**Background**

Households with hard floors and some short-pile rugs want them vacuumed and wiped daily without being present. We make floor-care appliances and need a robot vacuum cleaner with a mop, at a middle price, for 100,000 a year. We have moulding, sheet-metal, machining, electronics and assembly lines, our own toolroom, and the trade's usual suppliers of metal, rubber, textile, packaging and electrical parts.

**Goals**

- Pick up dust, also along walls, and wipe hard floor in the same run.
- Reach 2,700 Pa of suction at the top setting.
- Clean for 2 hours on a charge, and recharge within 4 hours.
- Hold at least 0.5 L of dirt and 100 ml of water. Both are emptied or filled without tools.
- Find its own way, and return to its dock.
- Let the user clear hair from whatever turns on the floor.

**Constraints**

- Pass under furniture 110 mm off the floor, and turn round on the spot in a gap 380 mm wide. Soft bristles may reach further.
- Mass up to 4.5 kg, since it is carried between floors.
- Cross door sills 10 mm high.
- Notice furniture at a push of 5 N or less, and stop at stairs.
- No more than 70 dB(A).
- With every user-removable part out, a 12 mm test finger must not reach the fan.
- Supply is 14.4 V, as in our other cordless products.
- The existing dock gives 19 V and 1.5 A through two sprung contacts. They stand 76 mm apart, 52 mm behind the robot's front edge, and meet it about 12 mm above the floor.
- Indoor use with dust, hair, splashes and tap water.

# The design

**What the brief fixes**

At 4.5 kg the robot would weigh 44 N; I aim for 3.86 kg, or 38 N. The hardest moment for the drive is the 10 mm sill. The hardest for the layout is the height: water, bin, lid and navigation must share less than 110 mm.

**Four choices that set the layout**

| Question | Chosen | Rejected, and why |
|---|---|---|
| Outline | Round, 340 mm, wheels on the centre line | Square front, 340 wide: its corners lie 240 mm from the centre and sweep 480 mm, against a gap of 380 |
| Laser scanner | Inside the nose, behind a window | Turret: its head is 20 mm high, so a 97 mm body grows to 117 |
| Fan | Upright behind the bin | Flat: the scroll is 57 mm across, and 51 mm is free between bin well and shell |
| Water feed | Small pump | Wick: it goes on wetting the floor when the robot stands still |

The scanner in the nose sees a little over half a turn and nothing behind. I accept that for the height.

The tail stacks up as cloth and tank to z 20, chassis floor to 23, bin from 26, lid to 96 and rim at 97. The battery, 70 x 37 x 37 mm, goes ahead of the axle to balance the bin.

A full tank and bin still unload the front caster. About 110 g of water at y 90 and 200 g of dirt at y 60 make some 0.21 N m about the axle. Two sintered weights of about 88 g at y -113 give back 0.19 N m. They are dead mass, and the price of a bin behind the wheels.

**A cleaning head that floats**

A fixed mouth 3 mm above the floor would take the robot's weight on every thick rug. So roller, tunnel, motor and guard form one head on two arms, hinged 55 mm ahead of the roller. It sinks 2.4 mm and rises 4.3 mm, carrying only its own weight of 2 to 3 N. Beyond that its ramps lift the robot. Soft bellows join it to a fixed inlet frame, so the bin's gasket never moves.

The roller is 41 mm across, with four rubber blades on a 140 mm tube. The guard comes off its four hooks by hand, and the roller then lifts out.

**Wheels and the sill**

Each gear case is also the swing arm and turns about its motor's axis, so the motor hardly moves. The wheel drops 24 mm. A 23 N spring on a 24 mm lever presses it down with 23 x 24 / 54 = 10 N.

On a 10 mm sill, a wheel of 35 mm radius has a lever of √(35² - 25²) = 24.5 mm. With half the robot on it, it needs 19 x 0.0245 = 0.47 N m. With 0.31 kg of water and dirt aboard, that grows to 0.50 N m.

| Drive | Reduction | Needed | Available |
|---|---|---|---|
| Wheel | 61:1 | 0.50 N m on the sill, when full | 0.5 N m peak |
| Roller | 7.6:1 | 0.06 N m | about 0.066 N m from 10 W at 8,000 rpm |
| Side brush | 28.7:1 | 0.03 N m | about 0.06 N m from 1.5 W at 5,600 rpm |

The needs of roller and side brush are estimates; what is available to them allows a loss of 10 % at each gear mesh. The roller has only a tenth to spare, so its torque has to be measured before release.

The last wheel gear has a pitch radius of 18.4 mm, so the controller's limit of 0.6 N m puts 33 N on a tooth. At module 0.8, 6 mm width and a form factor of 0.3 that is about 23 MPa; moist nylon, the weaker material, yields at about 40 MPa. Fatigue and wear are to be tested. The ball bearing sits 4.5 mm from the wheel's middle and carries about 23 N from a wheel load of 19 N.

**Touching furniture, stopping at stairs**

The bumper moves 4 mm and yaws 1.2° each way, so a slanting hit works the nearer of two switches. At 0.3 m/s the robot carries 0.17 J. The two light springs absorb about 0.014 J, so acetal guide bushes seated in the chassis take the blow.

The front cliff sensors look down 25 mm ahead of the trailing caster's contact. Stopping in that distance takes 0.3² / (2 x 0.025) = 1.8 m/s², plus reaction time. No sensor looks down at the tail, so the robot may reverse only over floor that it has just crossed.

**Air and water**

Air goes up the duct, through a 45° inlet into the bin, through a pleated filter and into the fan. It leaves through a hood, foam and 83 holes of 2 mm. No opening in the fan's guard lets through a rod thicker than 5.4 mm.

The pump feeds a narrow gallery with six 1 mm drip holes. It holds under 2 ml and stays full, so each pulse reaches all six. The tank's front is a 30° ramp that climbs sills.

**Materials and processes**

At 100,000 a year, moulds pay for nearly every shaped piece.

| Pieces | Material, process | Reason |
|---|---|---|
| Chassis, top shell, bumper, wheel housings | PC-ABS, moulded | Knocks, and large thin walls |
| Lid, fascia, tunnel, guard, tank, hood | ABS, moulded | Light loads; tray and lid weld |
| Bin and cover | Clear PC, moulded | Visible dirt, springy detents and latch |
| Gear cases | PA6-GF30, moulded | Hold gear centres |
| Gears | Acetal and PA6, moulded | Quiet, unlike pairs |
| Motor pinions | Brass, turned and hobbed | Pressed on 2 mm shaft ends |
| Roller tube | ABS, sawn | Plain section |
| Blades, gaskets, bellows, tyres | Rubber, silicone, TPE, moulded | Seal and grip |
| Foams, flap, floor lip, cloth | Die-cut | Flat |
| Charging plates | Brass, stamped, nickel plated | Contact and fastening in one |
| Weights | Iron powder, sintered | Dense, no machining |

Most walls are 2 to 2.5 mm with draft; the chassis floor is 3.5 mm, and 3 mm over the tank. Where mould halves shut on each other, faces lean 3 to 4°.

**Bought parts and wiring**

Motors, fan, pump, scanner, camera, sensors, switches, filter and battery are bought. The main board lies over the battery with plugs round its edges. Plug series and numbers of pins keep most leads out of a socket of the wrong voltage. Side motors and contact switches share a two-pin plug, so each side motor's supply has a resettable fuse. Bundles pass over the wheel housings, with slack at the arms and the top shell. Two silicone tubes, 4 mm outside, serve the pump.

**Assembly and service**

1. Contacts, caster, sensors and weights go into the chassis, then fan, hood and pump.
2. The cleaning head drops in, then wheel arms, their housings and springs, and side gearboxes.
3. Sensor bracket, scanner and main board follow.
4. The top, with bin, lid and keys fitted, is screwed on from below.
5. Bumper, battery, guard, brushes and tank close it.

Bin, tank, guard and caster come off by hand. A side brush takes one screw, the battery hatch two.

**Check against the brief**

- Height 110 mm: met, 97.
- Gap 380 mm: met, 340; bristles reach 37 mm past the skin.
- Mass 4.5 kg: 3.86 kg is specified, but not shown; the pieces' masses have to be added up.
- Suction 2,700 Pa: the fan's rating; at the floor, to be tested.
- Two hours: missed at full suction. The pack holds 14.4 x 3.2 = 46 Wh, and the fan alone takes 25 W. Lower settings must average 23 W in all, of which the roller's 0.06 N m at 1,000 rpm takes 6.3 W before losses. What the other loads leave for the fan has to be worked out; if it is too little, the pack must grow.
- Recharge in 4 hours: 3.2 Ah at 1.3 A is 2.5 hours plus the taper; to be tested.
- Dirt 0.5 L: met, about 0.65 L.
- Water 100 ml: met, about 110 ml usable.
- Emptying and filling without tools: met, by the bin's handle and latch and the tank's catch and plug.
- Dust along walls, wiping, navigation and docking: provided for; to be tested.
- Hair: met for roller and caster by hand, and for a side brush with one screw. Missed for the drive wheels, which stay in and can only be picked clean from below. Each wheel arm must become a unit that the user can unscrew from below; its housing, spring and plug have to be laid out anew for that.
- Sill 10 mm: missed as long as the side brushes' hubs hang 3 mm off the floor, where they may catch on it. They must be raised by more than 10 - 3 = 7 mm and lose their stiff arms, which would strike the bumper strip; the room for this above the chassis floor, and the bristles' reach, have to be worked out. The bumper strip clears 11.5 mm, and its guide bushes, with 0.2 mm of play and a flange of 0.8 mm, clear 11.5 - 0.2 - 0.8 = 10.5 mm. A flange of 1.3 mm would leave the rear pair nothing to spare on a narrow sill; the front pair is lifted by the caster's ramp. With tank and bin full the wheels have no torque to spare, so they need a stronger motor or more reduction. The tyre needs grip near 1.0; to be tested.
- Push of 5 N: the springs give about 3 N at the trip point, and the switches add theirs; to be tested.
- Stairs: to be tested.
- Noise 70 dB(A): to be tested.
- Test finger: met on the drawing. Its 12 mm shank stops at the guard, but its tip narrows at 37° to a rounding of 2 mm radius. Even if it did so on all sides, an opening of 5.4 mm would stop it 1.4 + (2.7 - 1.9) / tan 18.5° = 3.8 mm behind the guard's face, and the blades begin at 2 + 6 = 8 mm. An opening of 8.4 mm would let it in 8.2 mm, on to the blades. The narrow openings leave about a tenth less area than such wide ones, which may cost some suction; that, and a hard push on the guard, are to be tested.
- 14.4 V and dock contacts: met; plates 76 mm apart, 170 - 118 = 52 mm behind the front edge, 12.1 mm up.
- Dust, hair, splashes and tap water: not shown. Felt and sealed bearings guard the drives of side brushes and roller, but the deck is open under the keys and the lid's seam. A way to keep water off the boards has to be worked out.
- Middle price: not costed; due before release.

One weakness remains for the user: the cloth always touches the floor, so the tank must come off before rugs are cleaned. A home with rugs therefore can't be done with nobody there, as the brief wants. Lifting the cloth would take a drive and height in the tail, so I ask the buyer whether rugs may have a run of their own.

The model that follows doesn't have these changes yet. I won't release it until the brush hubs, the wheel arms and the wheel drives are changed and the boards are shielded from water, and until either the buyer accepts a separate run for rugs or the cloth can lift.

design.py (build123d, millimetres) builds the pieces and their assembly, and ends with product, the parts list, where each made piece names the folder of its shop programs. Its other words: bodies: what moves as one, the first standing still; joins: how the copies of a body hold; joints: a tree, each at 0 in the pose drawn; stops: copies that meet at the end of a range; couples: gears, screws, belts and cables; followers: pushed along until they touch; rolls: how it runs on the floor; springs: their two ends; cables: drawn only; order: each copy with the way it comes from, and how far; show: about six seconds of the product at work; along: threaded on before the wire is fixed; bends: pressed aside as the other moves; limbs: a latch, tab or flap that bends as part of its piece; yearly: how many are made in a year; spec: the ratings, loads, sizes and flows of such a product; drives: what moves each axis. Part 1 of 5:

FILE: design.py
"""Robot vacuum and mop, 340 across, with the laser scanner inside the body. The bumper faces -y."""

import math
from collections import namedtuple

from build123d import *


# Mouldings and screws
WALL, THIN = 2.5, 2.0
DRAFT, TALL_DRAFT, SHUT_OFF = 1.0, 0.6, 3.0  # the last where the halves of a mould shut on each other
CORNER, TIGHT_CORNER = 1, 0.8  # radii inside a corner between two walls; outside it is one wall more
LEAD_IN, LAND = 0.3, 2.9  # a land is the straight part of a moulded seat
Screw = namedtuple("Screw", "d length pilot boss clear")
SMALL = Screw(2.2, 6.5, 1.7, 4.6, 2.6)  # thread-forming screws for plastics
LARGE = Screw(2.9, 9.5, 2.3, 6.2, 3.4)
SIDES = (1, -1)  # copy 1 is at +x, copy 2 at -x

# Outer skin
RADIUS, HEIGHT, SKIRT_Z = 170, 97, 14
RIM_R, RIM_LOW_Z, RIM_EDGE = 153.5, 92.7, 1.2
DECK_Z, DECK_R, DECK_SKIRT_Z = 90, 160, 82
DISC_R, DISC_Z, DISC_T, PLINTH_R = 146, 93, 3, 144.5  # lid and fascia
SEAM_Y, SEAM_GAP, SEAM_LEAN = -29, 1.1, 0.7
SLOT_HALF, SLOT_Y0, SLOT_Y1 = 104, -31, -26.8
NOTCH_HALF, NOTCH_Y = 13, 159
KEY_Y, KEY_R, KEY_SPLIT, KEY_FLANGE, KEY_STEM, KEY_TRAVEL = -96, 17.3, 0.8, 2, 8, 0.25
KEY_FLOAT, KEY_UNDER = 0.4, -1.8  # a key rests on its switch, with room over its flange
LAMP_X, LAMP_D = 29, 8
TAIL_Y, TAIL_SKIRT_Z, SKIRT_CHAMFER = 52, 21, 6
GRILLE_X, GRILLE_Z, GRILLE_PITCH, GRILLE_ROWS, GRILLE_COLUMNS, GRILLE_D = 57, 33, 4.6, 11, 8, 2

# Bumper
BUMPER_GAP, BUMPER_TRAVEL, BUMPER_PLAY, BUMPER_YAW = 6, 4, 0.25, 1.2
Window = namedtuple("Window", "z0 z1 corner")
UPPER_WINDOW, LOWER_WINDOW = Window(65.5, 76, 4.5), Window(26.5, 53.5, 8)
WINDOW_ANGLE, SCOOP_ANGLE, SCOOP_DEPTH, DIP_HALF, DIP = 66, 73, 1.3, 24, 1.8
PANE_T, PANE_LAP, PANE_RISE, PANE_ANGLE = 2, 3.4, 1.1, WINDOW_ANGLE + 1.5
STRIP_Z, STRIP_R, LIP_R, LIP_Z = 11.5, 157, 165, 22
GUIDES, GUIDE_D, GUIDE_SEAT, GUIDE_FLANGE = [(80, -131), (136, -72)], 8, 1.5, 14.4  # the bumper swings about the front pair and floats on the rear pair
YAW_Y = GUIDES[0][1]
RETURN_X, RETURN_Z, RETURN_Y0, RETURN_Y1, RETURN_D, RETURN_WIRE = 18, 18.5, -162.5, -146, 6, 0.45
BUMP_X, BUMP_Y = 66, -144.5  # a slanting hit gives the nearer switch 3 mm and the other under 1; they trip at 1.5

# Lid hinge
HINGE_Y, HINGE_Z, LID_OPEN = -41, 88.5, 92
NECK_HALF, NECK_R, NECK_T, NECK_ANGLE, NECK_END_Y = 39, 13.4, 3, 75.7, -7
LID_BOSS_Z, LID_SCREWS = 88, [(x, y) for y in (-22, -10.5) for x in (-28, 0, 28)]
FASCIA_SCREWS, FASCIA_BOSS_Z = [(58, -44), (62, -112)], 85
LID_MAGNET_Y, DECK_MAGNET_Z = 134, 86.7  # a pair that keeps the lid shut with 3 N
RESET_AT, RESET_D = (-47, -17), 3

# Bin well and bin
WELL_HALF, WELL_Y0, WELL_Y1, WELL_Z, WELL_STEP_Z = 91, 9, 99.5, 26, 31
FILTER_BAY_HALF, FILTER_BAY_Y, FAN_PORT_HALF = 72, 113.5, 26
HANDLE_LEDGE_Z, FLANGE_LEDGE_Z = 83.4, 81.3
WELL_FOOT, WELL_FOOT_D, WELL_FOOT_Z, WELL_RIB_Y = (80, 83), 16, 35, 52
SLOPE_Y, SLOPE_Z, SLOPE_FOOT_Y = 22.5, 52.5, 36  # middle of the inlet, on a 45 degree wall
MOUTH_W, MOUTH_H, MOUTH_SINK, BIN_GAP = 114, 19, 2.8, 1.2
GASKET_W, GASKET_FOOT, GASKET_T, GASKET_FLARE, SEAL_LIP = 2.2, 1.3, 4.9, 30, 0.6  # thin lips, which the bin's weight bends
BIN_PLAY, BIN_RIM_Z, BIN_FLANGE_HALF, BIN_LIFT, BIN_SEAL_T = 1.5, 83.8, 104.5, 70, 2
DETENT_Y, DETENT_ROOT_Y, DETENT_T, DETENT_REACH, DETENT_BEND = 70, 88.5, 1.8, 1.9, 4.5  # two spring arms in the flange keep the bin in with 10 N
BIN_COVER_Z, BIN_COVER_T, BIN_HINGE_Y, BIN_HINGE_Z, BIN_HINGE_X, BIN_EAR_W, BIN_COVER_OPEN = 85.3, 2.2, 101.5, 86.3, 83, 12, 180
PANEL_INSET, PANEL_SINK, FRAME_RIBS = 11, 0.5, (21, 26)
LATCH_Y, LATCH_Z, LATCH_T, LATCH_HALF, LATCH_BARB, LATCH_BEND = 5.9, 90, 1.1, 8, 0.7, 6.5
HANDLE_Y, HANDLE_T, HANDLE_IN, HANDLE_OUT, HANDLE_FRONT, HANDLE_BAR = 50, 4.4, 102, 114, -4.5, 8.5
HANDLE_Z = BIN_RIM_Z + HANDLE_T / 2 + 0.05
HANDLE_OPEN, HANDLE_PIN_LENGTH = 108, 12  # on its stop the bar stands over the bin's centre of mass; spring pins keep it there with 0.17 N m, and a full bin asks 0.05
FRAME_HALF, FRAME_Y, FRAME_DEPTH, FRAME_Z0, FRAME_Z1, FILTER_T, PREFILTER_T = 62, 100.55, 11, 28.8, 83.4, 7, 2
FRAME_SLOT, FRAME_TAPER, FRAME_LIFT, FILTER_SEAL_W, FILTER_SEAL_T, FILTER_WINDOW_HALF = 4.8, 0.6, 62, 4, 3, 55
TAB_X, TAB_LENGTH, TAB_H = -38, 13, 24
MAGNET_D, MAGNET_T, MAGNET_X = 10, 2, 41  # stands by one end of the reed switch when bin and filter are in

# Chassis
FLOOR_Z, FLOOR_T, FRONT_R, REAR_R, CHASSIS_RIM_Z, CHASSIS_WALL_Z, TAIL_Z, TAIL_T = 14, 3.5, 160, 166.5, 27, 60, 20, 3
FLOOR_TOP, TAIL_TOP = FLOOR_Z + FLOOR_T, TAIL_Z + TAIL_T
TOWERS, TOWER_Z, TOWER_BORE = [(85, -75), (151, 28), (104, 114)], 76, 6.2
BATTERY_Y, BATTERY, BAY_HALF, BAY_DEPTH, BAY_Z = -71, (70, 37, 37), 42, 42, 55
HATCH_HALF, HATCH_DEPTH, HATCH_SCREW_X, HATCH_SINK = 58, 48, 51, 0.7
PACK_SOCKET = (5.5, 12, 30)  # thickness, width and top of the socket on the pack's end
BOARD_Z, BOARD_T, BOARD_HALF, BOARD_Y0, BOARD_Y1, BOARD_NOTCH = 62, 1.6, 78, -113, -50.5, (33, -92)
BOARD_SCREWS, BOARD_POST = [(38, -86), (38, -56)], (63, -92)
PLUGS = {  # x, y and angle on the main board; the first seven also at -x
    "wheel": (59, -54.8, 0), "side motor": (71, -108.4, 0), "drop switch": (73.8, -71, 90), "side cliff": (73.8, -88.5, 90), "front cliff": (52, -108.4, 0), "bump switch": (61.5, -108.4, 0), "dock receiver": (42.5, -108.4, 0),
    "wall sensor": (73.4, -98.5, 90), "roller": (46.5, -54.8, 0), "battery": (72, -60, 90), "charging": (-73.8, -79.3, 90), "laser": (-22, -87.5, 0), "camera": (22, -87.5, 0), "key board": (22, -54.8, 0), "fan": (-73, -60.4, 90), "tail": (57, -62.5, 0)}
SIDE_ENTRY = ("side motor", "front cliff", "bump switch", "dock receiver", "wall sensor")  # these lie flat, under the laser's beam
PLUG_PITCH = {"ZH": 1.5, "PH": 2, "EH": 2.5, "XH": 2.5, "VH": 3.96}  # JST series
PLUG_SERIES = dict.fromkeys(PLUGS, "PH") | {"key board": "ZH", "roller": "EH", "fan": "EH", "charging": "XH", "battery": "VH"}  # no lead fits a socket whose voltage would harm it
KEY_BOARD_Z, KEY_BOARD_HALF, KEY_BOARD_Y0, KEY_BOARD_Y1, KEY_BOARD_SCREWS = 83.4, 43, -110, -70, [(38, -105), (38, -77)]
PLATE_X, PLATE_Y, PLATE_SIZE, PLATE_T, PLATE_TAB, PLATE_SEAT, PLATE_INSET = 38, -118, 20, 0.4, 5, 1.5, 1.2
WEIGHT_X, WEIGHT_Y, WEIGHT, WEIGHT_Z, WEIGHT_PITCH, WEIGHT_BORE, WEIGHT_SEAT, WEIGHT_CORNER = 47.5, -113, (25, 32, 17), 24, 20, 6.5, 3, 2
CLIFFS, CLIFF, EAR_T = [(16.5, 149, 1), (78, 151, -1)], (20, 9, 12), 1.5  # angle from ahead, radius, side of the ear
SWITCH, SWITCH_STROKE, SENSOR, REED = (6, 13, 6.5), 4.5, (9, 8, 6.5), (14, 5, 7.5)

# Gears: module, teeth, profile shift; 20 degrees
Gear = namedtuple("Gear", "module teeth shift")
PINION = Gear(0.5, 11, 0.3)
FIRST_WHEEL, FIRST_PINION = Gear(0.5, 42, -0.3), Gear(0.6, 12, 0.3)
SECOND_WHEEL, SECOND_PINION = Gear(0.6, 50, -0.3), Gear(0.8, 12, 0.3)
AXLE_WHEEL = Gear(0.8, 46, -0.3)
IDLER, ROLLER_WHEEL = Gear(0.6, 36, -0.3), Gear(0.6, 24, 0.3)
SIDE_WHEEL, BRUSH_WHEEL = Gear(0.5, 56, -0.3), Gear(0.5, 62, -0.3)
BACKLASH, END_PLAY = 0.1, 0.2  # backlash in modules, on each gear
PIN_D, PIN_LENGTH, SIDE_PIN_LENGTH, PIN_FOOT, PIN_BOSS, THRUST_BOSS = 2, 14, 12, -1, 1.2, 0.4
PINION_Z, PINION_LENGTH, KNURL = 0.5, 5, 0.012  # a knurl's teeth stand 0.12 proud and cut their own grooves; drawn as this plain interference
CASE_DEPTH, SIDE_DEPTH, NOSE_R = 11.6, 10, 14.4
Motor = namedtuple("Motor", "d length shaft boss pitch thread")  # the can and its mounting face
WHEEL_MOTOR, ROLLER_MOTOR, SIDE_MOTOR = Motor(24.4, 31, 2, 6.4, 17, 3), Motor(27.7, 32.5, 2.3, 10, 16, 2.5), Motor(32, 19.5, 2, 6.4, 16, 2.5)  # frames 370, 365 and 500
PINION_BORE, MOTOR_MAGNET = 2, 3.6


def mesh(a, b):
    """Centre distance of two gears."""
    return a.module * (a.teeth + b.teeth) / 2


FIRST_AT = mesh(PINION, FIRST_WHEEL)
SECOND_AT = FIRST_AT + mesh(FIRST_PINION, SECOND_WHEEL)
AXLE_AT = SECOND_AT + mesh(SECOND_PINION, AXLE_WHEEL)
IDLER_AT = FIRST_AT + mesh(FIRST_PINION, IDLER)
ROLLER_AT = IDLER_AT + mesh(IDLER, ROLLER_WHEEL)
SIDE_AT = mesh(PINION, SIDE_WHEEL)
BRUSH_AT = SIDE_AT + mesh(PINION, BRUSH_WHEEL)

# Wheel modules
WHEEL_R, WHEEL_W, WHEEL_X, HUB_R, TREADS = 35, 18, 125, 30, 20
CASE_X, PIVOT_Z, ARM_DROP, TAIL_R, TRUNNION_D = 101, 44, 28, 22, 8
ARM_SLOPE = math.degrees(math.asin((PIVOT_Z - WHEEL_R) / AXLE_AT))
PIVOT_Y = -AXLE_AT * math.cos(math.radians(ARM_SLOPE))
BEARING, BEARING_Z, BEARING_LIP, AXLE_FLATS, WEB_Z = (8, 16, 5), 17, 1.3, 6.6, 28  # ball bearing 688
CRUSH_RIBS, CRUSH_RIB, CRUSH = 8, 2, 0.16  # count, thickness, and interference on the diameter
LEVER_R, LEVER_W, LEVER_T = 24.5, 6, 3
WHEEL_CASE_SCREWS = [(19.3, 14.2), (41.6, 18)]
HOUSING_SCREWS, HOUSING_LOW_Z, HOUSING_HIGH_Z, HOUSING_EAR, HOUSING_EAR_T = [(128, -58), (144, -6), (108, 44.6)], 62, 74.5, 5.2, 3.5
STOP_X = 110.4  # the rib that carries the robot
SPRING_X, SPRING_D, SPRING_WIRE, HOOK_Y, HOOK_T, PEG_D = 107.5, 8, 1.0, 29, 4.2, 4.4

# Side brushes
BRUSH_X, BRUSH_Y, BRUSH_R = 109, -91, 65
BRUSH_Z, BRUSH_ARM_R, BRUSH_SQUARE, BRISTLES, BRISTLE_D = 7.4, 25, 4.8, 7, 1.1
BRUSH_HUB_R, BRUSH_HUB_Z, BRUSH_ROOT_Z, BRUSH_DROOP = 10, 3, 8.3, 11  # the arms aim the bristles' tips 3 mm under the floor
SIDE_CASE_Z, SIDE_CASE_R, SIDE_CASE_ANGLE, SIDE_SHAFT_D = 31, 18.8, 31, 7
SIDE_CASE_SCREWS, SIDE_EARS = [(-11.4, 0), (25.4, 16.3), (25.4, -16.3)], [(7, 21), (7, -21), (57.5, 0)]
BRUSH_TURN = 360 / BRUSH_WHEEL.teeth
WALL_SENSOR_AT, WALL_SENSOR_ANGLE = (44, 0), 54

# Roller, and the cleaning head that floats with it on two trailing arms
ROLLER_Y, ROLLER_Z, ROLLER_R, ROLLER_X0, ROLLER_X1, ROLLER_TUBE, BLADES, BLADE_TWIST = -13, 20, 20.5, -68, 72, (16, 2), 4, 35  # the blades bend 0.9 when the head lies on its runners
TUNNEL_HALF, TUNNEL_Y0, TUNNEL_Y1, TUNNEL_Z, TUNNEL_WALL = 75, -37, 15, 43, 2.2
ROLLER_CASE_X, ROLLER_LEAN, ROLLER_SQUARE, ROLLER_SCREW_SINK = 79.6, 11.5, 5, 0.6
ROLLER_CASE_SCREWS, ROLLER_EARS = [(-12, 0), (39.5, 9.6), (39.5, -9.6)], [(18.5, 18.6), (18.5, -18.6)]
DRIVE_BEARING, DRIVE_BEARING_Z, STUB_BEARING = (10, 15, 4), -1, (4, 7, 2.5)  # ball bearings 6700 and MR74
HEAD_Y, HEAD_Z, HEAD_DROP, HEAD_RISE = -68, 25, 2.5, 4.5  # degrees: the roller sinks 2.4 mm and rises 4.3
HEAD_ARM_X, HEAD_ARM_T, HEAD_PIN_D, HEAD_SCREW_X, HEAD_SCREW_PITCH = 72, 3, 5, 69.3, 13
HEAD_CAP_Z = HEAD_Z + HEAD_PIN_D / 2 + 0.15
OPENING_HALF, OPENING_Y0, OPENING_Y1, HEEL_X, HEEL_HALF, HEEL_Y = 83, -40.7, 19.4, 68, 4, 21.3
INLET_SCREW, INLET_SLOT, INLET_HALF, INLET_RIM, DUCT_HALF = (HEEL_X, 27), 0.8, 64.4, 3.2, MOUTH_W / 2 + 3.1
BELLOWS_LENGTH, BELLOWS_FOLD, BELLOWS_RIDGE, BELLOWS_FLANGE, BELLOWS_CORNER, BELLOWS_WALL = 11, 3.5, 4, 1, 9, 0.6
GUARD_Z, GUARD_NOSE_Z, GUARD_RAMP, GUARD_MOUTH, RUNNER_Z = 3, 8, 25, (-30, 5.5), 0.4
GUARD_HOOKS, GUARD_HOOK_X, GUARD_HOOK_W, GUARD_BARB = (-30.6, 5), 79.9, 6, 0.6
SKID_X, SKID_Y, SKID_Z = (66, 92), -62, 7  # ramps that lift the head over a sill

# Caster
CASTER_Y, CASTER_R, CASTER_ROOF_Z, CASTER_BOSS_Z, CASTER_TRAIL, CASTER_WHEEL_R, CASTER_WHEEL_W = -125, 20, 28, 40.5, 7, 9, 14
CASTER_BOWL_Z, CASTER_RAMP, CASTER_RAMP_Y = 5.5, 38, -8  # the ramp meets a sill before the bumper's guide bushes do
STEM_D, STEM_Z0, STEM_Z1, STEM_COLLAR, CASTER_PIN, CASTER_THROAT = 4, 20.5, 43, (6, 1.2), (3, 24), 2.6  # the stem turns in its socket on silicone grease
FINGER_HALF, FINGER_T, FINGER_TAPER, FINGER_ROOT_Z, FINGER_ROOT_R, FINGER_SLIT, FINGER_WALL = 11.3, 1.3, 0.1, 13.5, 0.4, 1.2, 1.6  # two spring fingers keep the roller's pin
STEM_RING = (3.2, 0.8)  # an O-ring over the socket keeps the caster in, and lets a hand pull it out
RING_GROOVE = CASTER_BOSS_Z + 0.1, CASTER_BOSS_Z + 1.3

# Optics
BRACKET_Z, BRACKET_SCREWS = 41.5, [(28, -103), (26.5, -140.5)]
BRACKET_TOP = BRACKET_Z + WALL
LASER_Y, LASER_R, LASER_HEAD_R, LASER_BASE_Z, LASER_TOP, LASER_BEAM_Z, LASER_EARS, LASER_EAR_Z = -122, 26.5, 22, 59, 80, 71, [(29, -112), (29, -132)], 51
CAMERA_Y, CAMERA_Z, CAMERA_EAR_X, RECEIVER_AT = -153.5, 40, 14.5, (38, -138.5)

# Fan and exhaust
FAN_Y, FAN_Z, FAN_R, FAN_W, FAN_INLET, FAN_COLLAR, FAN_EAR, FAN_EAR_Z = 119, 55, 28.5, 22, 34, 3, (24, 150), 36
GUARD_EYE, GUARD_SPOKES, GUARD_BAR = 5.4, 8, 1.2  # the fan's guard; no gap between its rings is wider than its eye
HOOD_CORNERS, HOOD_Z, HOOD_SCREWS = [(-46, 117), (-46, 155.5), (-91, 133), (-91, 117)], 69, [(-41, 150), (-96, 124.5)]
SPEAKER_AT, SPEAKER_EARS, REED_AT = (68, 140), [(-14, 0), (9, -11)], (48, 125.5)

# Water
TANK_R, TANK_HALF, TANK_Y, TANK_Z, TANK_TOP, TANK_WING = 162, 126, 53.4, 3, 19.8, 131
TANK_RAMP, TANK_LIP_Z, TANK_CORNER, BULKHEAD_Y = 30, 1.5, 4, 119  # the chamber ahead of the bulkhead gives 110 ml
RAMP_FOOT_Y = TANK_Y + (FLOOR_Z - TANK_LIP_Z) / math.tan(math.radians(TANK_RAMP))
GALLERY_HALF, TANK_RIB, GALLERY_Y, GALLERY, DRIP_D, DRIP_X = 104, 1.6, 100, 3, 1, (-90, -54, -18, 18, 54, 90)
RAIL_Y0, RAIL_Y1, RAIL_FLARE, TANK_PULL, PORTS, FILLER = 62, 96, 2.5, 115, [(101, 80), (101, GALLERY_Y)], (-70, 75, 12)
CATCH_HALF, CATCH_SLIT, CATCH_ROOT_Y, CATCH_Y, CATCH_BARB, CATCH_BEND, CATCH_PAD = 12, 1.3, 124, 150, 2.4, 6, (168, 10.5)  # a square catch at the tail, freed by a thumb on its pad
CATCH_RAMP = 7  # the barb still holds when the tank hangs in its rails
PORT_SOCKET, PORT_RECESS_Z, PORT_SOCKET_Z, PORT_SQUEEZE, SPIGOT_Z = 4.9, 21.4, 24.4, 0.9, 34
CLOTH_T, BACKING_T = 2.6, 1  # free; the floor presses the pile 0.6
TAPES, TAPE, TAPE_SINK = [(-70, 87), (70, 87), (0, 140)], (80, 12, 1), 0.8
PUMP_AT, PUMP_Z, PUMP_EAR = (119, 82), 31, 22
WATER_TUBE_D = 4  # silicone tube 2.5 x 4, stretched over the spigots and the pump's nozzles


# Sketches

def rounded(*corners):
    """A face through corners (x, y) or (x, y, radius)."""
    with BuildSketch() as sketch:
        Polygon(*[c[:2] for c in corners], align=None)
        for x, y, radius in (c for c in corners if len(c) > 2 and c[2]):
            fillet(sketch.vertices().sort_by_distance((x, y, 0))[0], radius)
    return sketch.sketch


def rect(x0, x1, y0, y1, radius=0):
    return rounded((x0, y0, radius), (x1, y0, radius), (x1, y1, radius), (x0, y1, radius))


def symmetric(*corners):
    """A face from the corners of its +x half."""
    return rounded(*corners, *[(-c[0], *c[1:]) for c in reversed(corners)])


def segment(radius, y0=-500, y1=500, half=500):
    """The part of a disc between y0 and y1."""
    with BuildSketch() as sketch:
        Circle(radius)
        with Locations((0, (y0 + y1) / 2)):
            Rectangle(2 * half, y1 - y0, mode=Mode.INTERSECT)
    return sketch.sketch


def belt(*circles):
    """The outline drawn tight round circles (x, radius) that lie in order along the x axis."""
    turns = [math.degrees(math.acos((a[1] - b[1]) / (b[0] - a[0]))) for a, b in zip(circles, circles[1:])]
    with BuildSketch() as sketch:
        with BuildLine():
            for (x, radius), start, end in zip(circles, [180, *turns], [*turns, 0]):
                if start - end > 0.01:
                    CenterArc((x, 0), radius, end, start - end)
            for a, b, turn in zip(circles, circles[1:], turns):
                Line(polar(a[1], turn, (a[0], 0)), polar(b[1], turn, (b[0], 0)))
            mirror(about=Plane.XZ)
        make_face()
    return sketch.sketch


def polygon_across(flats, sides):
    with BuildSketch() as sketch:
        RegularPolygon(flats / 2, sides, major_radius=False, rotation=180 / sides)
    return sketch.sketch


def teeth(gear, turn=0):
    """Involute outline with a tooth pointing along the angle turn."""
    pressure, pitch_r = math.radians(20), gear.module * gear.teeth / 2
    base_r, tip_r, root_r = pitch_r * math.cos(pressure), pitch_r + gear.module * (1 + gear.shift), pitch_r - gear.module * (1.25 - gear.shift)
    involute = lambda angle: math.tan(angle) - angle
    thickness = math.pi / 2 + 2 * gear.shift * math.tan(pressure) - BACKLASH
    half = lambda r: math.degrees(thickness / gear.teeth + involute(pressure) - involute(math.acos(min(base_r / r, 1))))
    start_r, step = max(base_r, root_r), 360 / gear.teeth
    flank = (start_r, (start_r + tip_r) / 2, tip_r)
    edges = []
    for middle in (turn + k * step for k in range(gear.teeth)):
        for way in SIDES:
            edges.append(Edge.make_three_point_arc(*[polar(r, middle + way * half(r)) for r in flank]))
            if root_r < base_r:
                edges.append(Edge.make_line(polar(root_r, middle + way * half(base_r)), polar(base_r, middle + way * half(base_r))))
        edges.append(Edge.make_line(polar(tip_r, middle - half(tip_r)), polar(tip_r, middle + half(tip_r))))
        edges.append(Edge.make_line(polar(root_r, middle + half(start_r)), polar(root_r, middle + step - half(start_r))))
    return Face(Wire(edges))


def grown(sketch, amount):
    return Face(sketch.face().outer_wire().offset_2d(amount, Kind.INTERSECTION)) if amount else sketch


def polar(radius, angle, about=(0, 0)):
    return about[0] + radius * math.cos(math.radians(angle)), about[1] + radius * math.sin(math.radians(angle))


def both(places):
    """Each place, and its mirror image at -x."""
    return [(side * x, y) for side in SIDES for x, y in places]


def lean(height, angle=DRAFT):
    return height * math.tan(math.radians(angle))


# Solids

def drafted(sketch, z0, z1, angle=DRAFT):
    """The sketch, true at z0, drawn out to z1; a positive angle narrows it on the way."""
    solid = Solid.extrude(Pos(0, 0, z0) * sketch.face(), (0, 0, z1 - z0))
    walls = [f for f in solid.faces() if abs(f.normal_at().Z) < 1e-6]
    return solid.draft(walls, Plane((0, 0, z0), z_dir=(0, 0, z1 - z0)), angle) if angle else solid


def cone(at, d, z0, z1, angle=DRAFT):
    """A round pin of diameter d at z0; a positive angle narrows it toward z1."""
    plane, height = Plane((*at, z0), z_dir=(0, 0, z1 - z0)), abs(z1 - z0)
    return Solid.make_cone(d / 2, d / 2 - lean(height, angle), height, plane) if angle else Solid.make_cylinder(d / 2, height, plane)


def box(x0, x1, y0, y1, z0, z1):
    return Solid.make_box(abs(x1 - x0), abs(y1 - y0), abs(z1 - z0), Plane((min(x0, x1), min(y0, y1), min(z0, z1))))


def rod(start, end, d):
    way = Vector(end) - Vector(start)
    return Solid.make_cylinder(d / 2, way.length, Plane(start, z_dir=way))


def across(sketch, x0, x1):
    """A side view (y, z), drawn out along x."""
    return Solid.extrude(Plane.YZ.offset(x0) * sketch.face(), (x1 - x0, 0, 0))


def lengthwise(sketch, y0, y1):
    """A front view (x, z), drawn out along y."""
    return Solid.extrude(Plane.XZ.offset(-y0) * sketch.face(), (0, y1 - y0, 0))


def gusset(root, tip, z, height):
    """A three-cornered rib that stands on z, from a wall at root to tip."""
    way = Vector(tip) - Vector(root)
    rib = drafted(rect(0, way.length, -0.8, 0.8), 0, height) & lengthwise(rounded((0, 0), (way.length, 0), (0, height)), -1, 1)
    return Plane((*root, z), x_dir=way, z_dir=(0, 0, 1)).location * rib


def turned(*corners, start=90, arc=360):
    """A profile of corners (radius, z) or (radius, z, fillet), revolved about z."""
    return Solid.revolve(Rot(0, 0, start) * Plane.XZ.location * rounded(*corners).face(), arc, Axis.Z)


def mirrored(*solids):
    return [*solids, *[s.mirror(Plane.YZ) for s in solids]]


def creases(solid, hollow):
    """A solid's sharp edges: the hollow ones, or the ridges."""
    normals = {}
    for face in solid.faces():
        for edge in face.edges():
            normals.setdefault(edge, []).append(face.normal_at(edge @ 0.5))
    folds = [(edge, pair[0] - pair[-1]) for edge, pair in normals.items()]
    return [edge for edge, fold in folds if fold.length > 0.2 and solid.is_inside(edge @ 0.5 + 0.02 * fold) == hollow]


def eased(solid, ridge, hollow=0, open_z=()):
    """The solid with its hollow edges and then its ridges rounded, but for those that lie level at open_z."""
    for radius, kind in ((hollow, True), (ridge, False)):
        edges = [e for e in creases(solid.solid(), kind) if not any(all(abs((e @ t).Z - z) < 0.01 for t in (0, 0.5, 1)) for z in open_z)] if radius else []
        solid = solid.solid().fillet(radius, edges) if edges else solid
    return solid


# Features of the piece that is being built

def pad(sketch, z0, z1, angle=DRAFT):
    add(drafted(sketch, z0, z1, angle))


def pocket(sketch, z0, z1, angle=DRAFT):
    remove(drafted(sketch, z0, z1, angle))


def remove(*solids):
    add(list(solids), mode=Mode.SUBTRACT)


def posts(places, d, z0, z1, angle=DRAFT):
    add([cone(at, d, z0, z1, angle) for at in places])


def holes(places, d, z0, z1, angle=0):
    remove(*[cone(at, d, z0, z1, angle) for at in places])


def seats(places, d, z0, z1):
    """Straight bores with a lead-in at z0."""
    holes(places, d, z0, z1)
    holes(places, d + 2 * LEAD_IN, z0, z0 + math.copysign(LEAD_IN, z1 - z0), 45)


def bosses(places, root, tip, screw, depth=None):
    """Screw bosses, cored down to the wall that they stand on."""
    posts(places, screw.boss, tip, root, -DRAFT)
    holes(places, screw.pilot + 0.05, tip, tip + math.copysign(depth or abs(tip - root), root - tip), TALL_DRAFT)


def cups(places, z0, z1):
    """Rims on a face at z0 that find a large screw's boss, and locate the piece on it."""
    posts(places, LARGE.boss + 2.8, z0, z1)
    seats(places, LARGE.boss + 0.25, z1, z0)


def crush_ribs(x, outside, lip, mouth):
    """They take up the scatter of a moulded bearing seat, from its lip to their lead-in at mouth."""
    ribs = [polar((outside - CRUSH + CRUSH_RIB) / 2, 360 / CRUSH_RIBS * k, (x, 0)) for k in range(CRUSH_RIBS)]
    land = mouth - math.copysign(0.8, mouth - lip)
    posts(ribs, CRUSH_RIB, lip, land, 0)
    posts(ribs, CRUSH_RIB, land, mouth, 20)


def cheeks(screw_place, size):
    """Two ribs that keep a switch or sensor from turning about its one screw."""
    half, length = size[0] / 2 + 0.15, size[1]
    add([screw_place * rib for rib in mirrored(drafted(rect(half, half + 1.15, -length - 0.5, -length + 3.5), 0, 2))])


def tall_bosses(places, underside, tip, screw):
    """Screw bosses that are cored from below, up to a web under the pilot hole."""
    posts(places, screw.boss, tip, underside + WALL, -TALL_DRAFT)
    holes(places, screw.pilot + 0.1, tip, tip - screw.length, TALL_DRAFT)
    holes(places, screw.boss - 2.8, underside, tip - screw.length - 1.5, TALL_DRAFT)


# Frames of the gearboxes: the motor on the origin, the gears along x, z from the case's floor to its cover

def arm_frame(side):
    return Plane((side * CASE_X, PIVOT_Y, PIVOT_Z), x_dir=(0, *polar(1, -ARM_SLOPE)), z_dir=(side, 0, 0)).location


def side_frame(side):
    x, y = polar(1, SIDE_CASE_ANGLE)
    return Plane((side * (BRUSH_X - BRUSH_AT * x), BRUSH_Y - BRUSH_AT * y, SIDE_CASE_Z), x_dir=(side * x, y, 0), z_dir=(0, 0, -1)).location


ARMS, SIDE_UNITS = [arm_frame(side) for side in SIDES], [side_frame(side) for side in SIDES]
ROLLER_FRAME = Plane((ROLLER_CASE_X, *polar(ROLLER_AT, 90 + ROLLER_LEAN, (ROLLER_Y, ROLLER_Z))), x_dir=(0, *polar(1, ROLLER_LEAN - 90)), z_dir=(1, 0, 0)).location
SLOPE = Plane((0, SLOPE_Y, SLOPE_Z), x_dir=(1, 0, 0), z_dir=(0, 1, 1))


def cliff_frames():
    """The ear of a cliff sensor lies along its x."""
    return [Location((side * r * math.sin(math.radians(a)), -r * math.cos(math.radians(a)), FLOOR_TOP), side * a + (0 if side * ear > 0 else 180)) for side in SIDES for a, r, ear in CLIFFS]


def spot(frame, x, y, z=0):
    """A point of a frame, in the robot's coordinates."""
    return tuple((frame * Pos(x, y, z)).position)


def swung(y, z, angle):
    """A point (y, z) of the cleaning head, when the head has risen by angle."""
    return spot(Location((0, HEAD_Y, HEAD_Z), (angle, 0, 0)), 0, y - HEAD_Y, z - HEAD_Z)[1:]


HEAD_SCREWS = [(HEAD_SCREW_X, HEAD_Y + way * HEAD_SCREW_PITCH / 2) for way in SIDES]
INLET_Z = swung(HEEL_Y, FLOOR_Z + WALL, HEAD_RISE)[1]
CLIFF_EAR, SWITCH_EAR = CLIFF[0] / 2 + 3, SWITCH[1] + 3
LEVER_TIP = polar(LEVER_R, 90 + ARM_DROP / 2, (PIVOT_Y, PIVOT_Z))
SPRING_Y0, SPRING_Y1 = LEVER_TIP[0] - PEG_D / 2, HOOK_Y + HOOK_T  # the faces that the hooks bear on
DROP_SWITCH_AT = (CASE_X - 0.9, PIVOT_Y + 10.5)
WALL_SENSOR = Location(spot(SIDE_UNITS[0], *WALL_SENSOR_AT, -THIN), WALL_SENSOR_ANGLE)


# Skin: top shell, lid, fascia, keys, bumper

def skin_r(z, inset=0):
    return RADIUS - inset - lean(z - SKIRT_Z, TALL_DRAFT)


def rim_outside():
    """The outer wall and the dished rim, from the bottom edge to the rim's inner edge."""
    return [(RADIUS, SKIRT_Z), (skin_r(HEIGHT), HEIGHT, RIM_EDGE), (skin_r(HEIGHT, 2.5), HEIGHT), (RIM_R + 0.4, RIM_LOW_Z, 0.8)]


def rim_inside():
    return [(RIM_R + WALL, DECK_Z + 0.7), (skin_r(HEIGHT, WALL), HEIGHT - 2.7, 1), (RADIUS - WALL, SKIRT_Z)]


def under_slope(rise):
    """All that lies under and ahead of the well's sloping wall, moved rise toward the bin."""
    line, foot = SLOPE_Y + SLOPE_Z + rise * math.sqrt(2), SLOPE_FOOT_Y + rise
    return across(rounded((line - 72, 72), (foot, line - foot, 2), (foot + lean(line - foot, 2), 0), (-20, 0), (-20, 72)), -130, 130)


def well_plan():
    return symmetric((WELL_HALF, WELL_Y0, 7), (WELL_HALF, WELL_Y1, 8), (FILTER_BAY_HALF, WELL_Y1), (FILTER_BAY_HALF, FILTER_BAY_Y, 4))


def well_rooms(grow):
    """The ledges of handle and flange, the bin's shaft, the recess of the lid's hinge and the room of the filter's tab: inside at grow = 0, outside at WALL."""
    down = lambda plan, z: drafted(grown(plan, grow), DECK_Z, z - grow)
    handle_ledge = symmetric((HANDLE_OUT + 2.5, HANDLE_FRONT - 1.5, 22), (HANDLE_OUT + 2.5, HANDLE_Y + 4.5, 1.5))
    flange_ledge = symmetric((BIN_FLANGE_HALF + 1, 0.1, 15), (BIN_FLANGE_HALF + 1, 94.2, 6), (90, 108.4, 4))
    floor_plan = rect(-FILTER_BAY_HALF, FILTER_BAY_HALF, WELL_Y0 + 10, FILTER_BAY_Y, 4)
    shaft = down(well_plan(), WELL_STEP_Z).fuse(down(floor_plan, WELL_Z)).cut(under_slope(-grow))
    # Deep for the hinge's neck, and shallower for the fingers behind it
    recess = down(rect(-NECK_HALF - 1.3, NECK_HALF + 1.3, HINGE_Y - 4.5, WELL_Y0 + 8, 1.5), HINGE_Z - NECK_R - NECK_T - 0.7).cut(drafted(rect(-60, 60, grow - 23, 60), 77.5 - grow, 60, -DRAFT))
    tab_room = rect(TAB_X - 3.5, TAB_X + 3.5, FILTER_BAY_Y - 8, FRAME_Y + FRAME_DEPTH + TAB_LENGTH + 2, 2)
    rooms = down(handle_ledge, HANDLE_LEDGE_Z), down(flange_ledge, FLANGE_LEDGE_Z), shaft, recess, down(tab_room, FRAME_Z1 - TAB_H - 2)
    return [eased(room, TIGHT_CORNER + grow, TIGHT_CORNER + WALL - grow, [DECK_Z]) for room in rooms]


def well_feet(grow):
    return [cone(at, WELL_FOOT_D - 2 * grow, WELL_FOOT_Z - grow, 10, -DRAFT) for at in both([WELL_FOOT])]


def well(grow):
    first, *others = well_rooms(grow)
    return first.fuse(*others).cut(*well_feet(grow))


def fan_port():
    return drafted(rect(-FAN_PORT_HALF, FAN_PORT_HALF, FILTER_BAY_Y - 3.8, FILTER_BAY_Y + 8), WELL_Z - 4, DECK_Z - WALL, SHUT_OFF)


def well_inlet():
    return drafted(rect(-MOUTH_W / 2 - 5.5, MOUTH_W / 2 + 5.5, SLOPE_Y - 12, SLOPE_Y + 11.6, 2), SLOPE_Z + 15, SLOPE_Z - 16, TALL_DRAFT)


def skirt_steps():
    """The step of the rear wall's lower edge over the tank, and the chamfer of its corner at the bumper."""
    tail = rounded((TAIL_Y - 5, SKIRT_Z), (TAIL_Y, TAIL_SKIRT_Z), (260, TAIL_SKIRT_Z), (260, SKIRT_Z))
    corner = rounded((-1.5, SKIRT_Z), (SKIRT_CHAMFER, SKIRT_Z), (-1, SKIRT_Z + SKIRT_CHAMFER + 1))
    return [across(side, -260, 260) for side in (tail, corner)]


def detent_windows():
    """The bin's detents catch under these, in the wall over the flange's ledge."""
    return mirrored(drafted(rect(BIN_FLANGE_HALF + 0.3, BIN_FLANGE_HALF + 5, DETENT_Y - 1.5, DETENT_Y + 6.5), BIN_RIM_Z + 1.1, FLANGE_LEDGE_Z - WALL - 1, -3))


def grille_places():
    return [(GRILLE_X + GRILLE_PITCH * (column + row % 2 / 2), GRILLE_Z + row * 0.75 * GRILLE_PITCH) for row in range(GRILLE_ROWS) for column in range(GRILLE_COLUMNS - row % 2)]


def behind(y):
    """All that lies behind a face that starts at y on the skirt's level, and leans back like the rear wall's ends."""
    return drafted(rect(-200, 200, y, 200), SKIRT_Z, HEIGHT + 1, TALL_DRAFT)


def make_top_shell():
    under = DECK_Z - WALL
    deck_skirt = (DECK_R, DECK_SKIRT_Z), (DECK_R - 2.3, DECK_SKIRT_Z), (DECK_R - 2.5, under, CORNER), (RIM_R, under)
    with BuildPart() as shell:
        # Rear wall with its rim
        knee, *inside = rim_inside()
        add(turned(*rim_outside(), (RIM_R, DECK_Z, TIGHT_CORNER), (RIM_R - 2, DECK_Z), (RIM_R - 2, under), (RIM_R + WALL - 0.2, under), (*knee, CORNER), *inside, start=0, arc=180))
        # A flange inside each end stiffens it, and its edge leans as the mould's halves need
        foot = DECK_R + lean(DECK_SKIRT_Z - SKIRT_Z, SHUT_OFF)
        flange = turned((foot, SKIRT_Z), *deck_skirt, (RIM_R + 1.5, DECK_Z + 1), (skin_r(HEIGHT, 1.5), HEIGHT - 1.5), (RADIUS - 1, SKIRT_Z), start=0, arc=5)
        add(mirrored(flange.cut(behind(THIN))))
        fillet([edge for edge in creases(shell.part, hollow=True) if THIN < edge.center().Y < 2 * THIN and edge.center().Z > SKIRT_Z + 1], TIGHT_CORNER)
        add(behind(0), mode=Mode.INTERSECT)
        remove(*skirt_steps())
        # Deck, with a skirt round its front and the bin well under it
        front = turned((RIM_R, DECK_Z), (DECK_R - 0.3, DECK_Z, 1), *deck_skirt)
        add(front.cut(behind(THIN / 2)))
        deck = cone((0, 0), 2 * (RIM_R + 1), under, DECK_Z, 0)
        for room, radius in zip(well_rooms(WALL), (CORNER, CORNER, CORNER, TIGHT_CORNER, TIGHT_CORNER)):
            deck = eased(deck.fuse(room), 0, radius)
        add(deck)
        remove(well(0), *well_feet(WALL))
        # Aprons behind the bumper's gaps, which lap the chassis' wall
        add(mirrored(drafted(rect(RIM_R - 0.4, RIM_R + 2, -15, 8), under, CHASSIS_WALL_Z - 2, TALL_DRAFT)))
        # Finger notch behind the lid
        pad(rect(-NOTCH_HALF - WALL, NOTCH_HALF + WALL, RIM_R - 4, NOTCH_Y + WALL, 5), RIM_LOW_Z + 0.2, under)
        add(turned((RIM_R - 8, DECK_Z), (RIM_R, DECK_Z, TIGHT_CORNER), (RIM_R + 0.4, RIM_LOW_Z), (RIM_R + 3, RIM_LOW_Z + 0.9), (RIM_R - 8, RIM_LOW_Z + 0.9), start=80, arc=20), mode=Mode.SUBTRACT)
        pocket(rect(-NOTCH_HALF, NOTCH_HALF, RIM_R - 6, NOTCH_Y, 3.5), HEIGHT, DECK_Z, 5)
        # The well's inlet, the fan's port, and the ribs that guide the bin
        remove(fan_port(), well_inlet(), *detent_windows())
        add(mirrored(drafted(rect(WELL_HALF - 0.8, WELL_HALF + 0.5, WELL_RIB_Y - 1, WELL_RIB_Y + 1), FLANGE_LEDGE_Z - 1, WELL_STEP_Z - 0.5, -DRAFT)))
        holes([RESET_AT], RESET_D, DECK_Z, DECK_Z - 1)
        # Seat of the lid's magnet
        posts([(0, LID_MAGNET_Y)], MAGNET_D + 2.8, under, DECK_MAGNET_Z - 0.4)
        holes([(0, LID_MAGNET_Y)], MAGNET_D + 0.2, DECK_MAGNET_Z - 0.4, DECK_MAGNET_Z + MAGNET_T)
        # Plinth of the fascia, seat of the lid, slots under the seam, window for the key board
        plinth = segment(PLINTH_R, y1=SEAM_Y - 4)
        add(mirrored(turned((PLINTH_R - 1.6, DECK_Z), (PLINTH_R, DECK_Z), (PLINTH_R - 0.1, DISC_Z), (PLINTH_R - 1.5, DISC_Z), start=-10, arc=94)))
        add(drafted(plinth, DECK_Z, DISC_Z).cut(drafted(grown(plinth, -1.6), DISC_Z, DECK_Z), drafted(rect(-NECK_HALF - 3, NECK_HALF + 3, HINGE_Y, 0), DISC_Z, DECK_Z)))
        remove(*mirrored(drafted(rect(55, SLOT_HALF, SLOT_Y0, SLOT_Y1, 1.5), DECK_Z, under, 0)))
        pocket(rect(-KEY_BOARD_HALF - 2, KEY_BOARD_HALF + 2, KEY_Y - KEY_R - 4, -54, 4), DECK_Z, under, 0)
        # Cradles of the hinge pins
        add(mirrored(drafted(rect(NECK_HALF + 2, NECK_HALF + 12, HINGE_Y - 3.8, HINGE_Y + 3.8), under, HINGE_Z - 3.6)))
        cradle = rounded((HINGE_Y - 1.7, DECK_Z + 1), (HINGE_Y - 1.58, HINGE_Z - 1.55, 1.5), (HINGE_Y + 1.58, HINGE_Z - 1.55, 1.5), (HINGE_Y + 1.7, DECK_Z + 1))
        remove(across(cradle, -NECK_HALF - 9.4, NECK_HALF + 9.4))
        # Dimples for the fascia's bosses, bosses for the chassis screws
        posts(both(FASCIA_SCREWS), LARGE.boss + 4.8, under, FASCIA_BOSS_Z - THIN)
        holes(both(FASCIA_SCREWS), LARGE.boss + 0.6, DECK_Z, FASCIA_BOSS_Z, DRAFT)
        holes(both(FASCIA_SCREWS), LARGE.clear, FASCIA_BOSS_Z, FASCIA_BOSS_Z - THIN)
        bosses(both(TOWERS), under, TOWER_Z, LARGE)
        # Exhaust at -x; the speaker's holes at +x
        remove(*[rod((x, 135, z), (x, RADIUS, z), GRILLE_D) for x, z in both(grille_places())])
    return shell.part


def disc():
    return turned((0, DISC_Z), (DISC_R, DISC_Z), (DISC_R - 0.15, DISC_Z + DISC_T, 1.6), (0, DISC_Z + DISC_T), start=0)


def ahead_of_seam(y):
    """All that lies ahead of an edge at y, which leans forward so that the lid swings clear."""
    return across(rounded((y + SEAM_LEAN, DISC_Z - DISC_T), (y - SEAM_LEAN, DISC_Z + DISC_T), (-260, DISC_Z + DISC_T), (-260, DISC_Z - DISC_T)), -260, 260)


def seam_slot():
    return drafted(rect(-SLOT_HALF, SLOT_HALF, SLOT_Y0, SLOT_Y1, 2), DISC_Z, DISC_Z + DISC_T, -DRAFT)


def make_lid():
    with BuildPart() as lid:
        add(disc())
        remove(ahead_of_seam(SEAM_Y + SEAM_GAP), seam_slot())
        bosses(LID_SCREWS, DISC_Z, LID_BOSS_Z, SMALL, 5.3)
        posts([(0, LID_MAGNET_Y)], MAGNET_D + 2.6, DISC_Z, DISC_Z - MAGNET_T - 0.3)
        holes([(0, LID_MAGNET_Y)], MAGNET_D + 0.2, DISC_Z, DISC_Z - MAGNET_T - 0.3)
    return lid.part


def hinge_neck():
    """The swan neck seen from the side: a flange under the lid, an arc about the pins and an arm up to them."""
    centre, top = (HINGE_Y, HINGE_Z), LID_BOSS_Z
    with BuildSketch() as neck:
        with Locations(centre):
            Circle(NECK_R + NECK_T)
            Circle(NECK_R, mode=Mode.SUBTRACT)
        foot = polar(30, -NECK_ANGLE, centre)
        Polygon(centre, foot, (HINGE_Y + 30, foot[1]), (HINGE_Y + 30, top), (HINGE_Y + 5, top), align=None, mode=Mode.INTERSECT)
        with Locations(Location(centre, -NECK_ANGLE)):
            SlotCenterPoint(((NECK_R + NECK_T / 2) / 2, 0), (NECK_R + NECK_T / 2, 0), NECK_T)
        with Locations(centre):
            Circle(2.9)
        add(Pos(centre) * rounded((0, 0), (2.9, 0), (3, -7), (1.9, -7)))
        add(rect(HINGE_Y + NECK_R + 1, NECK_END_Y, top - NECK_T, top))
        for corner in (polar(NECK_R, 6 - NECK_ANGLE, centre), (HINGE_Y + NECK_R + NECK_T, top - NECK_T)):
            fillet(neck.vertices().sort_by_distance((*corner, 0))[0], CORNER)
    return neck.sketch


def make_hinge_bracket():
    with BuildPart() as bracket:
        add(across(hinge_neck(), -NECK_HALF - 1, NECK_HALF + 1))
        add(drafted(rect(-NECK_HALF, NECK_HALF, -60, 0), HINGE_Z + 3, HINGE_Z - 20), mode=Mode.INTERSECT)
        holes(LID_SCREWS, SMALL.clear, LID_BOSS_Z, LID_BOSS_Z - THIN)
        holes(LID_SCREWS, SMALL.boss, LID_BOSS_Z - THIN, LID_BOSS_Z - NECK_T)
        remove(*mirrored(rod((NECK_HALF - 7, HINGE_Y, HINGE_Z), (NECK_HALF + 1, HINGE_Y, HINGE_Z), 2.94)))
        # Ribs and windows between the screws
        under = LID_BOSS_Z - NECK_T
        add(mirrored(*[drafted(rect(x - 0.8, x + 0.8, HINGE_Y + NECK_R + 1.5, NECK_END_Y - 1.2), under, under - 2.5) for x in (7, 21, 35)]))
        remove(*mirrored(drafted(rect(10, 18, -21, -12, 1), LID_BOSS_Z, under, 0)))
        # A window that cores the knuckle out between the pins
        pocket(rect(-NECK_HALF + 9, NECK_HALF - 9, HINGE_Y - 4, HINGE_Y + 4), HINGE_Z + 3, HINGE_Z - 4, SHUT_OFF)
    return bracket.part


def make_fascia():
    with BuildPart() as fascia:
        add(disc())
        add(ahead_of_seam(SEAM_Y), mode=Mode.INTERSECT)
        remove(seam_slot())
        holes([(0, KEY_Y)], 2 * KEY_R + 0.6, DISC_Z, DISC_Z + DISC_T, -DRAFT)
        holes(both([(LAMP_X, KEY_Y)]), LAMP_D + 0.1, DISC_Z, DISC_Z + DISC_T)
        bosses(both(FASCIA_SCREWS), DISC_Z, FASCIA_BOSS_Z, LARGE, 8.3)
        bosses(both(KEY_BOARD_SCREWS), DISC_Z, KEY_BOARD_Z + BOARD_T, SMALL)
        # Ribs that keep the hinge pins in their cradles, and pegs that keep the keys from turning
        add(mirrored(drafted(rect(NECK_HALF + 4, NECK_HALF + 5.6, HINGE_Y - 3.5, HINGE_Y + 3.5), DISC_Z, DECK_Z + 0.1)))
        add(mirrored(drafted(rect(KEY_R + 0.5, KEY_R + 4, KEY_Y - 1.2, KEY_Y + 1.2), DISC_Z, DISC_Z - 2.8)))
        add(drafted(segment(KEY_R + KEY_FLANGE + 1.7), DISC_Z, DISC_Z - 2.8).cut(cone((0, 0), 2 * (KEY_R + KEY_FLANGE + 0.25), DISC_Z, DISC_Z - 2.8, -DRAFT)).moved(Pos(0, KEY_Y)))
    return fascia.part


def make_key():
    """One half of the split key, about the key's centre; z = 0 is the fascia's underside."""
    with BuildPart() as key:
        pad(segment(KEY_R, KEY_SPLIT / 2), KEY_UNDER, DISC_T)
        pad(segment(KEY_R + KEY_FLANGE, 1.45), KEY_UNDER, -KEY_FLOAT, 0)
        pocket(segment(KEY_R - 1.6, KEY_SPLIT / 2 + 1.6), KEY_UNDER, DISC_T - 1.6)
        posts([(0, KEY_STEM)], 3, DISC_T - 1.6, KEY_BOARD_Z + BOARD_T + 5 - DISC_Z)
    return key.part

def make_light_guide():
    tail = KEY_BOARD_Z + BOARD_T + 1.8 - DISC_Z
    with BuildPart() as guide:
        add(turned((0, DISC_T), (LAMP_D / 2 - 0.05, DISC_T), (LAMP_D / 2, 0), (LAMP_D / 2 + 1.2, 0), (LAMP_D / 2 + 1.2, -1.2), (1.8, -1.2), (1.5, tail), (0, tail)))
    return guide.part


def window_opening(window, grow=0, flare=1):
    """A window's opening, flared toward the outside, with a dip in the middle of its lower edge."""
    inner, outer, z0, z1, angle = RADIUS - 6, RADIUS + 3, window.z0 - grow, window.z1 + grow, WINDOW_ANGLE + math.degrees(grow / RADIUS)
    band = turned((inner, z0 + 0.4 * flare), (outer, z0 - 0.6 * flare), (outer, z1 + 0.6 * flare), (inner, z1 - 0.4 * flare), start=-90 - angle, arc=2 * angle)
    band = band.fillet(window.corner + grow, [e for e in band.edges().filter_by(GeomType.LINE) if abs(e.tangent_at().Z) < 0.5])
    dip = rounded((-DIP_HALF - 13, z0 + 1), (0, z0 - DIP, 60), (DIP_HALF + 13, z0 + 1))
    return band.fuse(Plane.XZ * drafted(dip, RADIUS - 10, RADIUS + 3, 0) & cone((0, 0), 2 * outer, 0, HEIGHT, 0) - cone((0, 0), 2 * inner, 0, HEIGHT, 0))


def scoop(window):
    """The shallow ramp behind a window's end."""
    r = skin_r((window.z0 + window.z1) / 2)
    a, b = Vector(polar(r - SCOOP_DEPTH, WINDOW_ANGLE - 90)), Vector(polar(r, SCOOP_ANGLE - 90))
    along = (b - a).normalized()
    face = Plane(a, x_dir=along, z_dir=(along.Y, -along.X, 0))
    return face * drafted(rect(-window.corner - 6, 30, window.z0 - 0.3, window.z1 + 0.3), 0, 4, -25)


def ahead(y):
    """All that lies ahead of a face that starts at y on the skirt's level, and leans forward like the bumper's ends."""
    return drafted(rect(-200, 200, -200, y), SKIRT_Z, HEIGHT + 1, TALL_DRAFT)


def between_flanges():
    """The gap between the flanges inside the bumper's ends."""
    half = RADIUS - WALL - 0.7
    return drafted(rect(-half, half, -20, 0), SKIRT_Z, HEIGHT, SHUT_OFF)


def make_bumper():
    lip = DECK_Z + BUMPER_PLAY
    with BuildPart() as bumper:
        add(turned(*rim_outside(), (RIM_R, lip), (RIM_R + 1.5, lip), *rim_inside(), start=180, arc=180))
        # A flange inside each end stiffens it, and its edge leans as the mould's halves need
        flange = turned((DECK_R, SKIRT_Z), (DECK_R, HEIGHT - 4), (skin_r(HEIGHT, 1.5), HEIGHT - 1.5), (RADIUS - 1, SKIRT_Z), start=-5, arc=4.5)
        add(mirrored(flange.cut(ahead(-BUMPER_GAP - THIN), between_flanges())))
        add(ahead(-BUMPER_GAP), mode=Mode.INTERSECT)
        for window in (UPPER_WINDOW, LOWER_WINDOW):
            remove(window_opening(window))
            remove(*mirrored(scoop(window)))
    return bumper.part


def pane(window):
    """A tinted pane that is bonded behind its opening and stands up into it."""
    z0, z1 = window.z0 - PANE_LAP, window.z1 + PANE_LAP
    with BuildPart() as part:
        add(turned((skin_r(z0, WALL + PANE_T), z0 - 0.04), (skin_r(z0, WALL), z0), (skin_r(z1, WALL), z1), (skin_r(z1, WALL + PANE_T), z1 + 0.04), start=-90 - PANE_ANGLE, arc=2 * PANE_ANGLE))
        layer = turned((skin_r(z0, WALL + 1), z0), (skin_r(z0, WALL - PANE_RISE), z0), (skin_r(z1, WALL - PANE_RISE), z1), (skin_r(z1, WALL + 1), z1))
        reach = (RADIUS - WALL) * math.sin(math.radians(WINDOW_ANGLE) - (window.corner + 1) / RADIUS)
        add(layer & window_opening(window, -0.4, -0.5) & drafted(symmetric((reach + 1, -50), (reach - 5, -180)), 0, HEIGHT, 0))
    return part.part


def make_laser_window():
    return pane(UPPER_WINDOW)


def make_camera_window():
    return pane(LOWER_WINDOW)


def spring_peg(y, way):
    """The peg that enters a bumper spring, on a face at y."""
    return drafted(rect(RETURN_X - 1.6, RETURN_X + 1.6, *sorted((y - way, y + 3 * way))), RETURN_Z - 1.5, RETURN_Z + 1.5, 2)


def make_bumper_strip():
    """Closes the bumper under the chassis."""
    top = FLOOR_Z - BUMPER_PLAY
    with BuildPart() as strip:
        add(turned((STRIP_R, STRIP_Z), (LIP_R - 1.5, STRIP_Z), (RADIUS - WALL, top), (skin_r(LIP_Z - 6, WALL), LIP_Z - 6), (skin_r(LIP_Z, WALL + 0.1), LIP_Z), (LIP_R + 0.2, LIP_Z), (LIP_R, top, TIGHT_CORNER), (STRIP_R, top), start=180, arc=180))
        span = rect(-200, 200, -200, -BUMPER_GAP - THIN - 0.5)
        add(drafted(span, top, LIP_Z + 1).fuse(drafted(span, top, STRIP_Z)), mode=Mode.INTERSECT)
        # Slots for the front guides, and pockets in which the rear ones float
        r, swing = GUIDE_D / 2, lean(GUIDES[1][1] - YAW_Y, BUMPER_YAW) + 0.03
        slots = [rect(x - r - play, x + r + play, y - BUMPER_TRAVEL - r - over, y + r + over, r) for (x, y), play, over in zip(GUIDES, (BUMPER_PLAY, swing), (0, 1.2))]
        add(mirrored(*[drafted(grown(slot, 4), STRIP_Z, top, 0) & cone((0, 0), 2 * LIP_R - 4, STRIP_Z, top, 0) for slot in slots]))
        remove(*mirrored(*[drafted(slot, STRIP_Z, top, 0) for slot in slots]))
        # Flat lands for the springs and the switches
        lands = drafted(rect(RETURN_X - 3.2, RETURN_X + 3.2, -165.3, RETURN_Y0), top, LIP_Z, TALL_DRAFT), drafted(rect(BUMP_X - 2.5, BUMP_X + 2.5, BUMP_Y - 8, BUMP_Y - SWITCH_STROKE), top, LIP_Z, TALL_DRAFT)
        add(mirrored(*lands))
        remove(*mirrored(box(RETURN_X - 2.5, RETURN_X + 2.5, RETURN_Y0, -150, STRIP_Z, top)))
        add(mirrored(spring_peg(RETURN_Y0, 1)))
    return strip.part


def make_guide_bush():
    """Runs in a slot of the bumper strip, and takes the blow by its seat in the chassis; z = 0 is the chassis' underside."""
    r, flange, under = GUIDE_D / 2, GUIDE_FLANGE / 2, STRIP_Z - 0.2 - FLOOR_Z
    with BuildPart() as bush:
        add(turned((SMALL.clear / 2, GUIDE_SEAT), (r - LEAD_IN, GUIDE_SEAT), (r - 0.04, GUIDE_SEAT - LEAD_IN), (r, under), (flange, under), (flange, under - 0.4), (flange - 0.8, under - 0.8), (2.45, under - 0.8), (2.35, 0), (SMALL.clear / 2, 0)))
    return bush.part


# Chassis and what is screwed to it

def chassis_plan():
    with BuildSketch() as plan:
        Circle(FRONT_R)
        add(segment(REAR_R, y0=8))
    return plan.sketch


def wheel_well_plan():
    """Inside the walls that carry the wheel module at +x."""
    inner, outer, front = CASE_X - 3.1, WHEEL_X + WHEEL_W / 2 + 2.6, PIVOT_Y - NOSE_R - 0.9
    neck = CASE_X + CASE_DEPTH + THIN + 2.6
    return rounded((inner, front), (neck, front), (neck, PIVOT_Y + 7), (outer, PIVOT_Y + 7), (outer, WHEEL_R + 3), (inner, WHEEL_R + 3))


def wheel_well(grow, angle):
    """A wheel well's room at grow = 0, its outside at THIN."""
    return eased(drafted(grown(wheel_well_plan(), grow), PIVOT_Z, FLOOR_Z, angle), CORNER + grow, CORNER, [PIVOT_Z, FLOOR_Z])


def saddles():
    """The two seats in which a wheel arm swings, half in the chassis and half in the wheel housing."""
    seat = lambda x0, x1, d: rod((x0, PIVOT_Y, PIVOT_Z), (x1, PIVOT_Y, PIVOT_Z), d)
    return [seat(CASE_X - 8, CASE_X - 2, 2 * NOSE_R + 0.3), seat(CASE_X + CASE_DEPTH + 3, CASE_X + CASE_DEPTH + 10, TRUNNION_D + 0.3)]


def tank_room(radius=CORNER):
    return across(rounded((TAIL_Y, FLOOR_Z), (TAIL_Y + 0.6, TAIL_Z, radius), (260, TAIL_Z), (260, FLOOR_Z)), -260, 260)


def battery_bay(grow):
    hatch = rect(-HATCH_HALF - 0.3, HATCH_HALF + 0.3, BATTERY_Y - HATCH_DEPTH / 2 - 0.3, BATTERY_Y + HATCH_DEPTH / 2 + 0.3, 6.3)
    bay = rect(-BAY_HALF, BAY_HALF, BATTERY_Y - BAY_DEPTH / 2, BATTERY_Y + BAY_DEPTH / 2, 2)
    recess, bay = [drafted(grown(plan, grow), FLOOR_Z, top + grow) for plan, top in ((hatch, FLOOR_Z + WALL), (bay, BAY_Z))]
    return eased(recess, CORNER + grow, open_z=[FLOOR_Z]).fuse(eased(bay, CORNER + grow, open_z=[FLOOR_Z]))


def battery_notch():
    """Lets the pack's lead out of its bay."""
    return drafted(rect(BAY_HALF - 7, BAY_HALF + 4, BATTERY_Y - 7, BATTERY_Y + 7), BAY_Z + WALL, BAY_Z - 12, 3)


def caster_socket(grow):
    return eased(cone((0, CASTER_Y), 2 * (CASTER_R + 1.8 + grow), FLOOR_Z, CASTER_ROOF_Z + grow), CORNER + grow, open_z=[FLOOR_Z])
